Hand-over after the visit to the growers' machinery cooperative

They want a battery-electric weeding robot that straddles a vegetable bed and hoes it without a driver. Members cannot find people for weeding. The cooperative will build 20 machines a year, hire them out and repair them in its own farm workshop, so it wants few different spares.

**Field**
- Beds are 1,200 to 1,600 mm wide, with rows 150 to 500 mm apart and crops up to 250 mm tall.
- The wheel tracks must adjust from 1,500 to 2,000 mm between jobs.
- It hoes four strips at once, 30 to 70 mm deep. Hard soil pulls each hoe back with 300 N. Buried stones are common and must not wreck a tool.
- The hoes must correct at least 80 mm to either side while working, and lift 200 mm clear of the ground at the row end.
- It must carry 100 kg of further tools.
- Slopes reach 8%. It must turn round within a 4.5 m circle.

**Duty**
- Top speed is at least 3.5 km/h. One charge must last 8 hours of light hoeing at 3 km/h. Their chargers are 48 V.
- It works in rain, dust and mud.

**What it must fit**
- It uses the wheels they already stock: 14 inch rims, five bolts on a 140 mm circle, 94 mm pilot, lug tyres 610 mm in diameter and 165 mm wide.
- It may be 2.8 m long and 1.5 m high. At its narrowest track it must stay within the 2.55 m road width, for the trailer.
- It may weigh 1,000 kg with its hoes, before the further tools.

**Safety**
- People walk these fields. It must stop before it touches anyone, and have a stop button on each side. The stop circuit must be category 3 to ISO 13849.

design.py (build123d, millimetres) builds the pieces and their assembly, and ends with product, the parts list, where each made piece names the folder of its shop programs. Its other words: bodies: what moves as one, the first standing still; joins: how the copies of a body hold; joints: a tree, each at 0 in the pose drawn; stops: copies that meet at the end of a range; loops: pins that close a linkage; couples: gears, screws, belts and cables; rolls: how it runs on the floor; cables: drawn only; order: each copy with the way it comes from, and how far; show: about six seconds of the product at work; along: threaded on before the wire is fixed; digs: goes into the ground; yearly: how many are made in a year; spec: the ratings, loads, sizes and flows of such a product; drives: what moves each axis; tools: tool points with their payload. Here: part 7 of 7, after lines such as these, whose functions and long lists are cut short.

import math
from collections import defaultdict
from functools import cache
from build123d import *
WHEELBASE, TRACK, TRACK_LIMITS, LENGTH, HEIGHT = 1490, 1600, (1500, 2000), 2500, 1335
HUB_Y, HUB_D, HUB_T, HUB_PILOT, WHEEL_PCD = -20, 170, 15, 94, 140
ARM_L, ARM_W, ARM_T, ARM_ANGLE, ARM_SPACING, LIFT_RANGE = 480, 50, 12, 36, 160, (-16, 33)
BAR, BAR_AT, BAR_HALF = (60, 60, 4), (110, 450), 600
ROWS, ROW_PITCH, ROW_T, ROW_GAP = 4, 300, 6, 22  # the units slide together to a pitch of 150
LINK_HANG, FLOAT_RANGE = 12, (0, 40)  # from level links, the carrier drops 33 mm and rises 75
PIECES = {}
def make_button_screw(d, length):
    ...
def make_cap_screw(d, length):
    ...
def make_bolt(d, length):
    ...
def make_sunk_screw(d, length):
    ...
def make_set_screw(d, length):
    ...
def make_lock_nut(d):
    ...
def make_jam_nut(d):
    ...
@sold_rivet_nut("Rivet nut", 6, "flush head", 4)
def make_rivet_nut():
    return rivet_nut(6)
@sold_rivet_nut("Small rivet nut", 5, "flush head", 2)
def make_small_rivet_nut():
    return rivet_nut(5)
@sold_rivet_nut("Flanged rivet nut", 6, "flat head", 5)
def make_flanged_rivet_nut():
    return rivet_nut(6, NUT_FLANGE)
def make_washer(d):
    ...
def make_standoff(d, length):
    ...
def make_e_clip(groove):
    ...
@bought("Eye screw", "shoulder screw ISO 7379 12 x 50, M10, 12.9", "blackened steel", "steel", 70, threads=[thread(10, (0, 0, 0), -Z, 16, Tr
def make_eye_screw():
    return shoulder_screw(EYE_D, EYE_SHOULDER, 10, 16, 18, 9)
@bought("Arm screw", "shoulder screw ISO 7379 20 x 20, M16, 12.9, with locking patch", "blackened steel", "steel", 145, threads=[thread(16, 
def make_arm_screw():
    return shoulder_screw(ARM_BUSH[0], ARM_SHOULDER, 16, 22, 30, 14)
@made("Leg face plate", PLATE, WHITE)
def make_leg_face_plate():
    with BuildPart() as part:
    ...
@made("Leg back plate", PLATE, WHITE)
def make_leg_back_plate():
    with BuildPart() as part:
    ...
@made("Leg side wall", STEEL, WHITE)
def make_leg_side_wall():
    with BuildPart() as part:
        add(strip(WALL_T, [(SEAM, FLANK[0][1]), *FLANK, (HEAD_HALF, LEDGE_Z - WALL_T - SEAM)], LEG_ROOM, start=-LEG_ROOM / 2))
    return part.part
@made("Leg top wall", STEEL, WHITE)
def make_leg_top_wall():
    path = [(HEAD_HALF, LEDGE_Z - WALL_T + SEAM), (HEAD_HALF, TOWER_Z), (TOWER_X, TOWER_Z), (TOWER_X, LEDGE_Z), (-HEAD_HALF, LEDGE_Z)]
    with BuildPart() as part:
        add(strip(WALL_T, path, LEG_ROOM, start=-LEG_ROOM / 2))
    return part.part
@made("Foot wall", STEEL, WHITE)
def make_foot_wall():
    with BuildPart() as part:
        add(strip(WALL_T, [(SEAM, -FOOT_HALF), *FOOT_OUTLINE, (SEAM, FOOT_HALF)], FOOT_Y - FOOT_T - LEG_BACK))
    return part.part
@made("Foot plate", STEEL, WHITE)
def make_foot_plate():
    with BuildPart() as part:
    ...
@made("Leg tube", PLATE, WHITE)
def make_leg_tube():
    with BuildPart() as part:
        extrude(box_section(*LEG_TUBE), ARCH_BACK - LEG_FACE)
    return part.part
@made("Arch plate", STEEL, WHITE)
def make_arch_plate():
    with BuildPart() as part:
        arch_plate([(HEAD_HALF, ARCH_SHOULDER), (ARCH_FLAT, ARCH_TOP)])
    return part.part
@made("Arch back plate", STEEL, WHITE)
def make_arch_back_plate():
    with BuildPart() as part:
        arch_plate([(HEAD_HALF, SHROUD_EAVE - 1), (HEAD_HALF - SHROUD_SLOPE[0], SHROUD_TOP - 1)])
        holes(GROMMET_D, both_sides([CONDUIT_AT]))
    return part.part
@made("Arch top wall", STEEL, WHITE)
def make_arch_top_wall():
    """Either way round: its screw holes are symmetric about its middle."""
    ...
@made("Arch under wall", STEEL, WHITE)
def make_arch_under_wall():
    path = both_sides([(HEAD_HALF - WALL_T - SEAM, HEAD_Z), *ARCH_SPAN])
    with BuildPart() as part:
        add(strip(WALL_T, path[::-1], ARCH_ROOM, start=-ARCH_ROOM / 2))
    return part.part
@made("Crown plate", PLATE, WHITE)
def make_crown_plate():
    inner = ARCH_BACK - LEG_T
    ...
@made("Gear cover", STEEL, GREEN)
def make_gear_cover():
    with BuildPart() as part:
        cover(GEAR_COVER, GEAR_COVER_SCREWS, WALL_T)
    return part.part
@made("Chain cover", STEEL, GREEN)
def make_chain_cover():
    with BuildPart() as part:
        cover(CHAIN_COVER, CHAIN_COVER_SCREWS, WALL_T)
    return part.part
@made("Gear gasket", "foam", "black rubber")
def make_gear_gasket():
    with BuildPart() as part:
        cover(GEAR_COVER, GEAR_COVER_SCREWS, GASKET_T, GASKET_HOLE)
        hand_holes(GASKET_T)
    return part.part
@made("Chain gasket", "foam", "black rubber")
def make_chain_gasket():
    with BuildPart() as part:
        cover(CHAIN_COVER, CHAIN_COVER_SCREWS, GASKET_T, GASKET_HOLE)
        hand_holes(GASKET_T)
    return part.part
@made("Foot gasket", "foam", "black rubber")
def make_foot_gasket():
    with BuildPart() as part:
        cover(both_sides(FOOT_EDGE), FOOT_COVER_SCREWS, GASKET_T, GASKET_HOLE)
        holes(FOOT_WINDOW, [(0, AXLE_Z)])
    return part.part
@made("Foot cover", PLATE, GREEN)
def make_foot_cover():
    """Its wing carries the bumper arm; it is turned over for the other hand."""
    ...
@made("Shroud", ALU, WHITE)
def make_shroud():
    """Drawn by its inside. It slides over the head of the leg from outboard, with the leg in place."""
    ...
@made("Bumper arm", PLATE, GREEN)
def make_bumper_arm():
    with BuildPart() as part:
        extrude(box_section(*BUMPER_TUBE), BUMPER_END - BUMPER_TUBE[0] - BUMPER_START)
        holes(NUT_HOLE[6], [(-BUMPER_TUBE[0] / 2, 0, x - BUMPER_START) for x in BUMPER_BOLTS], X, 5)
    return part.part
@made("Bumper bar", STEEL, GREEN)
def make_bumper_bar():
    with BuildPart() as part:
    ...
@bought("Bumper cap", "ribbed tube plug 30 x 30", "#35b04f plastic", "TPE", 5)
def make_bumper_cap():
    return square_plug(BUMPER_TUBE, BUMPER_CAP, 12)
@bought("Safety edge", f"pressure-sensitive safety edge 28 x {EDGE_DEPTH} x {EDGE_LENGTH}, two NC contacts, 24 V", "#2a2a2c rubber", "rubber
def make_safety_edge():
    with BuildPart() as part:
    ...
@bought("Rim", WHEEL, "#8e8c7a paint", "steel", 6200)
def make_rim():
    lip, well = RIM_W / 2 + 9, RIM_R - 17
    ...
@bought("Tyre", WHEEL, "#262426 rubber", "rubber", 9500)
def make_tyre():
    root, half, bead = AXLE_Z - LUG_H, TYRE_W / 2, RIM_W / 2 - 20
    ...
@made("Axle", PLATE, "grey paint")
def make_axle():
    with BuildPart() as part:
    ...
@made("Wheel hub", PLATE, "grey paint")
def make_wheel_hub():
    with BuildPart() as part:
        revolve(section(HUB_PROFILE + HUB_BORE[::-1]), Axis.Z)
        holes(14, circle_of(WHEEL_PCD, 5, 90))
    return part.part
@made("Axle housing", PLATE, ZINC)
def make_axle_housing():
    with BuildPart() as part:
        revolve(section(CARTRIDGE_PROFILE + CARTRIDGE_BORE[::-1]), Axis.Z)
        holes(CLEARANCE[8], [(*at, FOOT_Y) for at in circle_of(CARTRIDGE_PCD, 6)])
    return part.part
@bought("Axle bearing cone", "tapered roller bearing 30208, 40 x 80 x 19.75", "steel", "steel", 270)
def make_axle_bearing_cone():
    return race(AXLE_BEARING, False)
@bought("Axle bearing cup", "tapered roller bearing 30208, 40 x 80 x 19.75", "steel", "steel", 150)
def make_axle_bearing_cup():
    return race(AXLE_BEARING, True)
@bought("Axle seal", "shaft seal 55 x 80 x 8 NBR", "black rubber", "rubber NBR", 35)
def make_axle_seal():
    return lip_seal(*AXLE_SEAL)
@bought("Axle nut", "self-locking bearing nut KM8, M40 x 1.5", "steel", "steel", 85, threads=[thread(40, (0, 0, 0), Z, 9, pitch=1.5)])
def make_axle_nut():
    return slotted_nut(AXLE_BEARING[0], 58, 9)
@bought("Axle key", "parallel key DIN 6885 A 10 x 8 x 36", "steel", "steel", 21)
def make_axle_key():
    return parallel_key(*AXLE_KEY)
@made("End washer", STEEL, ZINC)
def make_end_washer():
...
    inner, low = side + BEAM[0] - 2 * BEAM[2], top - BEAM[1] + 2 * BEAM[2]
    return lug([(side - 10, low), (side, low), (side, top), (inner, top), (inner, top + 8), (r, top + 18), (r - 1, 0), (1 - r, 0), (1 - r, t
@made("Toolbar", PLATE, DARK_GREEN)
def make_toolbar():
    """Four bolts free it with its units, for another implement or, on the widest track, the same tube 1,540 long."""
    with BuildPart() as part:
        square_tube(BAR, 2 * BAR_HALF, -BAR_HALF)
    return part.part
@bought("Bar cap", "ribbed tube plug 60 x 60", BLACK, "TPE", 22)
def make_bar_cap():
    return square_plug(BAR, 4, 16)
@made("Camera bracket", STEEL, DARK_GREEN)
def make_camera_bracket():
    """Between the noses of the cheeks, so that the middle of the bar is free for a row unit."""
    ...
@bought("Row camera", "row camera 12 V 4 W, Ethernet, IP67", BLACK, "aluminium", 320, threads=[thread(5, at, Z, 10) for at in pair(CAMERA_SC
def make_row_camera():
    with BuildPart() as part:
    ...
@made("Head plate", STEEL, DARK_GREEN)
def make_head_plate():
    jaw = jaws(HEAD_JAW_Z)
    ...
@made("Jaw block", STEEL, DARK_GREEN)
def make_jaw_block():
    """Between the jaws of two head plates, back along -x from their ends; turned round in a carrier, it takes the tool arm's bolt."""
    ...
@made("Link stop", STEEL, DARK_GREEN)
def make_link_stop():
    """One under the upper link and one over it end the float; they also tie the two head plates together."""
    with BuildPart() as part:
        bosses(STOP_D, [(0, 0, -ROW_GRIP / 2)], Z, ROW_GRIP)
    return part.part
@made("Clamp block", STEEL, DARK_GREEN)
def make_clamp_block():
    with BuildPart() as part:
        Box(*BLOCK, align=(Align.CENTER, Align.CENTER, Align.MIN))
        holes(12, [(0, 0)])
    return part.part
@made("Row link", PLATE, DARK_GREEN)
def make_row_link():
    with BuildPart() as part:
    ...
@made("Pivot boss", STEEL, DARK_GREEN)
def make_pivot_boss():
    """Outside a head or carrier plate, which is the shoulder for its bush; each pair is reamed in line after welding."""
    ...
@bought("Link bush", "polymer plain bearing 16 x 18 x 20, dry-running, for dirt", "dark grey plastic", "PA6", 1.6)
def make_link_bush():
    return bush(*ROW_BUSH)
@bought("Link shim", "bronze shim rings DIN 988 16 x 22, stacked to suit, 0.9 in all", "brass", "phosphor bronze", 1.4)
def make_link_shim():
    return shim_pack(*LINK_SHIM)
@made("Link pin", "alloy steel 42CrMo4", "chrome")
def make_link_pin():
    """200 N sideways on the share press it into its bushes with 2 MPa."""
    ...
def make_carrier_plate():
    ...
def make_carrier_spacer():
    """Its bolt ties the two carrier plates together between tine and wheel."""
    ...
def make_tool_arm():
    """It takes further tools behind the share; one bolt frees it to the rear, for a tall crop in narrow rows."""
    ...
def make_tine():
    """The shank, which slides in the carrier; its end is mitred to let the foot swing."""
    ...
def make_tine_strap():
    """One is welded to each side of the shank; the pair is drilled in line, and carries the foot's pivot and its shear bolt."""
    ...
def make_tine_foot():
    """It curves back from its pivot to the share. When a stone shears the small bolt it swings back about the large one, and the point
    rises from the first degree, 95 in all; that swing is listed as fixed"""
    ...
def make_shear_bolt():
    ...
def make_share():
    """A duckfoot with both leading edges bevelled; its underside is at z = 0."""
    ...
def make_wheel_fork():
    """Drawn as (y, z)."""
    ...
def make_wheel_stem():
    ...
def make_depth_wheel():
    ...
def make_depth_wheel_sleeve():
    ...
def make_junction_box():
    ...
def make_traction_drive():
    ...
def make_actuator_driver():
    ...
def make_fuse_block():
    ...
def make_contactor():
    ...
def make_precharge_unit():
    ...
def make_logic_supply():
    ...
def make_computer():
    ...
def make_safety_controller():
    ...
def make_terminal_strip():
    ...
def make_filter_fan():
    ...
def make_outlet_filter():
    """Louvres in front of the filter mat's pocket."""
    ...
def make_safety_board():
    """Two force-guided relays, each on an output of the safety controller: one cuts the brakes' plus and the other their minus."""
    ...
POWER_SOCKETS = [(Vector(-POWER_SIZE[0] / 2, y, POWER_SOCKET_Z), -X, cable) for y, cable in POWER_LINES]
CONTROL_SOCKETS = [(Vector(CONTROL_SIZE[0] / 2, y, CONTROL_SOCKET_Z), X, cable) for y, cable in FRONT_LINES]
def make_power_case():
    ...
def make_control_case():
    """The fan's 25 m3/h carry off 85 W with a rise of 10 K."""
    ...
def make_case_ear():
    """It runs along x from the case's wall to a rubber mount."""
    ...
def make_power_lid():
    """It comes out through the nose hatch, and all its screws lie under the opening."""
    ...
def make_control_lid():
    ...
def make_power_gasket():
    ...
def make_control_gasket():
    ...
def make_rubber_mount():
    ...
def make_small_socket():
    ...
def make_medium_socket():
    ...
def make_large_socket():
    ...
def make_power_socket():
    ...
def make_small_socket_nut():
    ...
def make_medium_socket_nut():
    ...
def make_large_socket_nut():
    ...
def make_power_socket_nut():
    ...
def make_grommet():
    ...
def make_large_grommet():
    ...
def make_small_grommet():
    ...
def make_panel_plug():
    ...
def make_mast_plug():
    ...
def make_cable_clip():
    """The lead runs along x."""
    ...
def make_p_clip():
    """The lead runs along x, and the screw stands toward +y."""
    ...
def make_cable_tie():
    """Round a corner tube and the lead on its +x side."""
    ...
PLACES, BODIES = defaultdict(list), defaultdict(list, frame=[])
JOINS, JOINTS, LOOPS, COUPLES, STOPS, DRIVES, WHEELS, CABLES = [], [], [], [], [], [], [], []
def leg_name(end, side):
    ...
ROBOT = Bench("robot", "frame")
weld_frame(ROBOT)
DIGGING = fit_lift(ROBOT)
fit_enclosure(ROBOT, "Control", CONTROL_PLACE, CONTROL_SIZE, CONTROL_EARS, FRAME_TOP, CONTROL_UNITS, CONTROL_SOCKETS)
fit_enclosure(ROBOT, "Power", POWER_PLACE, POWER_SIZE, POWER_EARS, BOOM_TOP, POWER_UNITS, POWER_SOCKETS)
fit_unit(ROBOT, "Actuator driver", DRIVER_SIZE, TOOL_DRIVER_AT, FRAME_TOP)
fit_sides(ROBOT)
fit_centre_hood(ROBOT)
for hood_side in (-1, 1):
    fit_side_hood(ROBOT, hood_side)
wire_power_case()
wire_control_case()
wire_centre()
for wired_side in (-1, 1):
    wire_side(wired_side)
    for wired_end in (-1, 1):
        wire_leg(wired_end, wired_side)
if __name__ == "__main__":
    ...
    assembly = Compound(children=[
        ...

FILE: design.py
        *[at * make_carrier_plate() for at in PLACES["Carrier plate"]],  # Carrier plate
        *[at * make_carrier_spacer() for at in PLACES["Carrier spacer"]],  # Carrier spacer
        *[at * make_tool_arm() for at in PLACES["Tool arm"]],  # Tool arm
        *[at * make_tine() for at in PLACES["Tine"]],  # Tine
        *[at * make_tine_strap() for at in PLACES["Tine strap"]],  # Tine strap
        *[at * make_tine_foot() for at in PLACES["Tine foot"]],  # Tine foot
        *[at * make_shear_bolt() for at in PLACES["Shear bolt"]],  # Shear bolt
        *[at * make_share() for at in PLACES["Share"]],  # Share
        *[at * make_wheel_fork() for at in PLACES["Wheel fork"]],  # Wheel fork
        *[at * make_wheel_stem() for at in PLACES["Wheel stem"]],  # Wheel stem
        *[at * make_depth_wheel() for at in PLACES["Depth wheel"]],  # Depth wheel
        *[at * make_depth_wheel_sleeve() for at in PLACES["Depth wheel sleeve"]],  # Depth wheel sleeve
        *[at * make_junction_box() for at in PLACES["Junction box"]],  # Junction box
        *[at * make_traction_drive() for at in PLACES["Traction drive"]],  # Traction drive
        *[at * make_actuator_driver() for at in PLACES["Actuator driver"]],  # Actuator driver
        *[at * make_fuse_block() for at in PLACES["Fuse block"]],  # Fuse block
        *[at * make_contactor() for at in PLACES["Contactor"]],  # Contactor
        *[at * make_precharge_unit() for at in PLACES["Precharge unit"]],  # Precharge unit
        *[at * make_logic_supply() for at in PLACES["Logic supply"]],  # Logic supply
        *[at * make_computer() for at in PLACES["Computer"]],  # Computer
        *[at * make_safety_controller() for at in PLACES["Safety controller"]],  # Safety controller
        *[at * make_terminal_strip() for at in PLACES["Terminal strip"]],  # Terminal strip
        *[at * make_filter_fan() for at in PLACES["Filter fan"]],  # Filter fan
        *[at * make_outlet_filter() for at in PLACES["Outlet filter"]],  # Outlet filter
        *[at * make_safety_board() for at in PLACES["Safety board"]],  # Safety board
        *[at * make_power_case() for at in PLACES["Power case"]],  # Power case
        *[at * make_control_case() for at in PLACES["Control case"]],  # Control case
        *[at * make_case_ear() for at in PLACES["Case ear"]],  # Case ear
        *[at * make_power_lid() for at in PLACES["Power lid"]],  # Power lid
        *[at * make_control_lid() for at in PLACES["Control lid"]],  # Control lid
        *[at * make_power_gasket() for at in PLACES["Power gasket"]],  # Power gasket
        *[at * make_control_gasket() for at in PLACES["Control gasket"]],  # Control gasket
        *[at * make_rubber_mount() for at in PLACES["Rubber mount"]],  # Rubber mount
        *[at * make_small_socket() for at in PLACES["Small socket"]],  # Small socket
        *[at * make_medium_socket() for at in PLACES["Medium socket"]],  # Medium socket
        *[at * make_large_socket() for at in PLACES["Large socket"]],  # Large socket
        *[at * make_power_socket() for at in PLACES["Power socket"]],  # Power socket
        *[at * make_small_socket_nut() for at in PLACES["Small socket nut"]],  # Small socket nut
        *[at * make_medium_socket_nut() for at in PLACES["Medium socket nut"]],  # Medium socket nut
        *[at * make_large_socket_nut() for at in PLACES["Large socket nut"]],  # Large socket nut
        *[at * make_power_socket_nut() for at in PLACES["Power socket nut"]],  # Power socket nut
        *[at * make_grommet() for at in PLACES["Grommet"]],  # Grommet
        *[at * make_large_grommet() for at in PLACES["Large grommet"]],  # Large grommet
        *[at * make_small_grommet() for at in PLACES["Small grommet"]],  # Small grommet
        *[at * make_panel_plug() for at in PLACES["Panel plug"]],  # Panel plug
        *[at * make_mast_plug() for at in PLACES["Mast plug"]],  # Mast plug
        *[at * make_cable_clip() for at in PLACES["Cable clip"]],  # Cable clip
        *[at * make_p_clip() for at in PLACES["P-clip"]],  # P-clip
        *[at * make_cable_tie() for at in PLACES["Cable tie"]],  # Cable tie
        *[at * make_bolt(8, 45) for at in PLACES["Bolt M8x45"]],  # Bolt M8x45
        *[at * make_bolt(10, 20) for at in PLACES["Bolt M10x20"]],  # Bolt M10x20
        *[at * make_bolt(10, 40) for at in PLACES["Bolt M10x40"]],  # Bolt M10x40
        *[at * make_bolt(10, 55) for at in PLACES["Bolt M10x55"]],  # Bolt M10x55
        *[at * make_bolt(12, 25) for at in PLACES["Bolt M12x25"]],  # Bolt M12x25
        *[at * make_bolt(12, 30) for at in PLACES["Bolt M12x30"]],  # Bolt M12x30
        *[at * make_bolt(12, 120) for at in PLACES["Bolt M12x120"]],  # Bolt M12x120
        *[at * make_bolt(14, 20) for at in PLACES["Bolt M14x20"]],  # Bolt M14x20
        *[at * make_bolt(16, 40) for at in PLACES["Bolt M16x40"]],  # Bolt M16x40
        *[at * make_bolt(16, 60) for at in PLACES["Bolt M16x60"]],  # Bolt M16x60
        *[at * make_button_screw(4, 6) for at in PLACES["Button screw M4x6"]],  # Button screw M4x6
        *[at * make_button_screw(4, 8) for at in PLACES["Button screw M4x8"]],  # Button screw M4x8
        *[at * make_button_screw(4, 10) for at in PLACES["Button screw M4x10"]],  # Button screw M4x10
        *[at * make_button_screw(5, 8) for at in PLACES["Button screw M5x8"]],  # Button screw M5x8
        *[at * make_button_screw(5, 10) for at in PLACES["Button screw M5x10"]],  # Button screw M5x10
        *[at * make_button_screw(5, 12) for at in PLACES["Button screw M5x12"]],  # Button screw M5x12
        *[at * make_button_screw(5, 16) for at in PLACES["Button screw M5x16"]],  # Button screw M5x16
        *[at * make_button_screw(6, 8) for at in PLACES["Button screw M6x8"]],  # Button screw M6x8
        *[at * make_button_screw(6, 12) for at in PLACES["Button screw M6x12"]],  # Button screw M6x12
        *[at * make_button_screw(6, 16) for at in PLACES["Button screw M6x16"]],  # Button screw M6x16
        *[at * make_button_screw(6, 20) for at in PLACES["Button screw M6x20"]],  # Button screw M6x20
        *[at * make_button_screw(8, 12) for at in PLACES["Button screw M8x12"]],  # Button screw M8x12
        *[at * make_button_screw(8, 16) for at in PLACES["Button screw M8x16"]],  # Button screw M8x16
        *[at * make_button_screw(8, 20) for at in PLACES["Button screw M8x20"]],  # Button screw M8x20
        *[at * make_cap_screw(3, 8) for at in PLACES["Cap screw M3x8"]],  # Cap screw M3x8
        *[at * make_cap_screw(8, 20) for at in PLACES["Cap screw M8x20"]],  # Cap screw M8x20
        *[at * make_cap_screw(8, 25) for at in PLACES["Cap screw M8x25"]],  # Cap screw M8x25
        *[at * make_cap_screw(8, 30) for at in PLACES["Cap screw M8x30"]],  # Cap screw M8x30
        *[at * make_cap_screw(10, 20) for at in PLACES["Cap screw M10x20"]],  # Cap screw M10x20
        *[at * make_e_clip(9) for at in PLACES["E-clip 9"]],  # E-clip 9
        *[at * make_jam_nut(12) for at in PLACES["Jam nut M12"]],  # Jam nut M12
        *[at * make_jam_nut(16) for at in PLACES["Jam nut M16"]],  # Jam nut M16
        *[at * make_lock_nut(6) for at in PLACES["Lock nut M6"]],  # Lock nut M6
        *[at * make_lock_nut(8) for at in PLACES["Lock nut M8"]],  # Lock nut M8
        *[at * make_lock_nut(10) for at in PLACES["Lock nut M10"]],  # Lock nut M10
        *[at * make_lock_nut(12) for at in PLACES["Lock nut M12"]],  # Lock nut M12
        *[at * make_set_screw(6, 16) for at in PLACES["Set screw M6x16"]],  # Set screw M6x16
        *[at * make_set_screw(8, 60) for at in PLACES["Set screw M8x60"]],  # Set screw M8x60
        *[at * make_standoff(3, 8) for at in PLACES["Standoff M3x8"]],  # Standoff M3x8
        *[at * make_sunk_screw(6, 16) for at in PLACES["Sunk screw M6x16"]],  # Sunk screw M6x16
        *[at * make_washer(10) for at in PLACES["Washer M10"]],  # Washer M10
        *[at * make_washer(12) for at in PLACES["Washer M12"]],  # Washer M12
    ])

FLOATS, HOEING = [f"row {number} float" for number in range(1, ROWS + 1)], -15  # the lift's angle on flat ground, with level links
STEERING = [f"{leg_name(end, side)} steering" for end in (-1, 1) for side in (-1, 1)]
SPOT_TURN = round(math.degrees(math.atan2(WHEELBASE, TRACK)))

product = {
    "name": "Vegetable weeding robot",
    "yearly": 20,

    "pieces": PIECES,
    "bodies": dict(BODIES),
    "joins": JOINS,
    "joints": JOINTS,
    "stops": STOPS,
    "loops": LOOPS,
    "couples": COUPLES,
    "drives": DRIVES,
    "rolls": {"along": [1, 0, 0], "wheels": WHEELS},
    "tools": [{"on": "Toolbar-1", "at": [BAR_AT[0], 0, BAR_AT[1]], "payload_kg": 100}],  # further tools on the bar; an estimate
    "digs": DIGGING,
    # Leads: each holds its own return, and the frame carries no current
    #   25 mm: two 35 mm2 cores for 90 C (150 A under the hood) and a pilot pair in a sleeve; inside the power case they part into 10 mm single cores.
    #   16 mm: drive feeds, 2 x 6 mm2 with brake, CAN and edge pairs; motor conduits, 3 x 4 mm2 with brake, encoder and edge pairs;
    #     trunks, 24 V, 12 V and their return in 2.5 mm2, a brake pair, 24 stop cores of 0.14 mm2, CAN and Ethernet.
    #   10 mm: 2 x 2.5 mm2 (20 A) with four signal cores, 12 x 0.5 mm2, or the safety controller's 25 x 0.25 mm2.
    #   8 mm: 2 x 1.5 mm2 or 4 x 1 mm2 (10 A), fused at 5 A: each computer (2.5 A), the safety controller, the safety board's supply and brake bus (2.4 A), the precharge.
    #   7 mm: a lidar's supply, OSSD pair, field-select pair and Ethernet.  5 mm: signals, and loads to 1 A on 2 A fuses in the terminal strip or a junction box.
    # Supply rails
    #   48 V, 115 A, 195 A for seconds: two 120 Ah batteries, each fused at 100 A, by 25 mm leads to the fuse block's battery bus. From there through
    #     a slow 125 A fuse and the isolator to the live bus, and through two contactors in series to the switched bus; from that by 25 mm leads
    #     (80 A fuses) to the junction box of each side, and by a 10 mm lead (20 A fuse) to the tool driver.
    #   Charging, 50 A: the socket's 25 mm lead goes to the live bus by a 63 A fuse of its own, so the isolator switches it off too.
    #   24 V, 6 A: the logic supply, fused at 10 A on the live bus, for the safety controller and board, coils, brakes, fan, lidars, edges and radio.
    #   12 V, 12 A: the logic supply, for both computers, the display, camera, inertial unit, angle sensors, beacon and lamps.
    #   The logic supply's input (6.7 A at full load) and each of its two rails have a 10 mm lead of their own to the terminal strip.
    # Drives
    #   Each wheel motor (24 A, 38 A peak) with its encoder: its own traction drive (30 A, 60 A peak, slow 30 A fuse), by a 16 mm conduit.
    #   Each brake (0.6 A): the safety board's brake bus, by the trunk, the junction box, its drive's brake switch and the conduit.
    #   Each steering actuator (7 A) with its feedback and end switches: a channel of its side's actuator driver (12 A), by a 10 mm lead.
    #   Shift (7 A) and lift (8 A) actuators with their feedback: the two channels of the driver on the rear cross tube, by 10 mm leads.
    # Sensors
    #   Each angle sensor: the CAN port of its corner's traction drive. Each safety edge: its motor's terminal box, then the conduit and drive feed.
    #   Lidars, stop buttons, reset key, radio, display, lamps and each battery's BMS: their side's junction box, then the trunk to the terminal strip.
    #   The antenna's GNSS and 4G leads, inertial unit, camera, beacon and the filter fan: the terminal strip, and from there the computers and the supply.
    # Stop circuit, category 3
    #   Each button, each edge, each lidar's OSSD pair, the radio's stop and enabling switch, the key's recover contacts and the charge socket's pilots have
    #   a two-channel input of the safety controller, with test pulses that find a short between the channels or to 24 V. With the key's reset contact,
    #   the computers' leave to run and the mirror contacts that makes 28 inputs.
    #   Four separate outputs, which never enter a trunk, hold the two contactors and the two brake relays; the mirror contacts of all four are read back.
    #   A fifth works the precharge relay, and two more for each lidar choose its field.
    #   Any stop drops all four and latches, while the computers stay on. Turning the key to reset and letting go, with every input whole and every
    #   mirror contact shut, closes the first contactor, then for 0.5 s the precharge relay (22 ohm by two 8 mm leads across the second, 2.4 A into 5 mF),
    #   then the second contactor and the brake relays. The lidars' working fields reach 1 m, and the machine stops in 0.2 m; the edges are the last guard, but their 65 mm cannot absorb that stop.
    #   Recovery, when it has stopped with something in a field or against an edge: the key at recover switches both lidars to a field of 0.1 m and holds
    #   the drives to 0.15 m/s. Holding the remote's enabling switch in its middle position then closes the circuit as a reset does. A field or edge that
    #   is still tripped is muted, and the drives' safe direction allows only travel away from it. Letting go or squeezing the switch, or a further field
    #   or edge, stops it again. Buttons, the radio's stop and the charge pilots are never muted, and unmanned work needs the key back at run and a reset.
    "cables": CABLES,
    "order": ROBOT.order,
    "show": [
        {"move": {"tool lift": HOEING, **dict.fromkeys(FLOATS, LINK_HANG)}, "seconds": 0.6},
        {"move": {"roll": 700, "side shift": 60}, "seconds": 1},
        {"move": {"roll": 1400, "side shift": -60}, "seconds": 1},
        {"move": {"tool lift": LIFT_RANGE[1], "side shift": 0, **dict.fromkeys(FLOATS, 0)}, "seconds": 1.2},
        {"move": {f"{leg_name(end, side)} steering": -end * side * SPOT_TURN for end in (-1, 1) for side in (-1, 1)}, "seconds": 1.2},
        {"move": dict.fromkeys(STEERING, 0), "seconds": 0.8},
        {"move": {"tool lift": 0}, "seconds": 0.7},
    ],
    "spec": {
        "size": [LENGTH, None, HEIGHT],
        "grams": 850000,
        "volts": 48,
        "run_hours": 8,  # light hoeing at 3 km/h, 100 N a share and rolling at 0.07, takes 1.4 kW of 11.5 kWh; hard soil at 4 km/h gives 3.5 hours
        "mates": [["Wheel hub-1", f"PCD {WHEEL_PCD}"]],
        "loads": [{"on": "Share-1", "newtons": 300, "way": [-1, 0, 0]}],  # the draught of one share in hard soil
    },
}
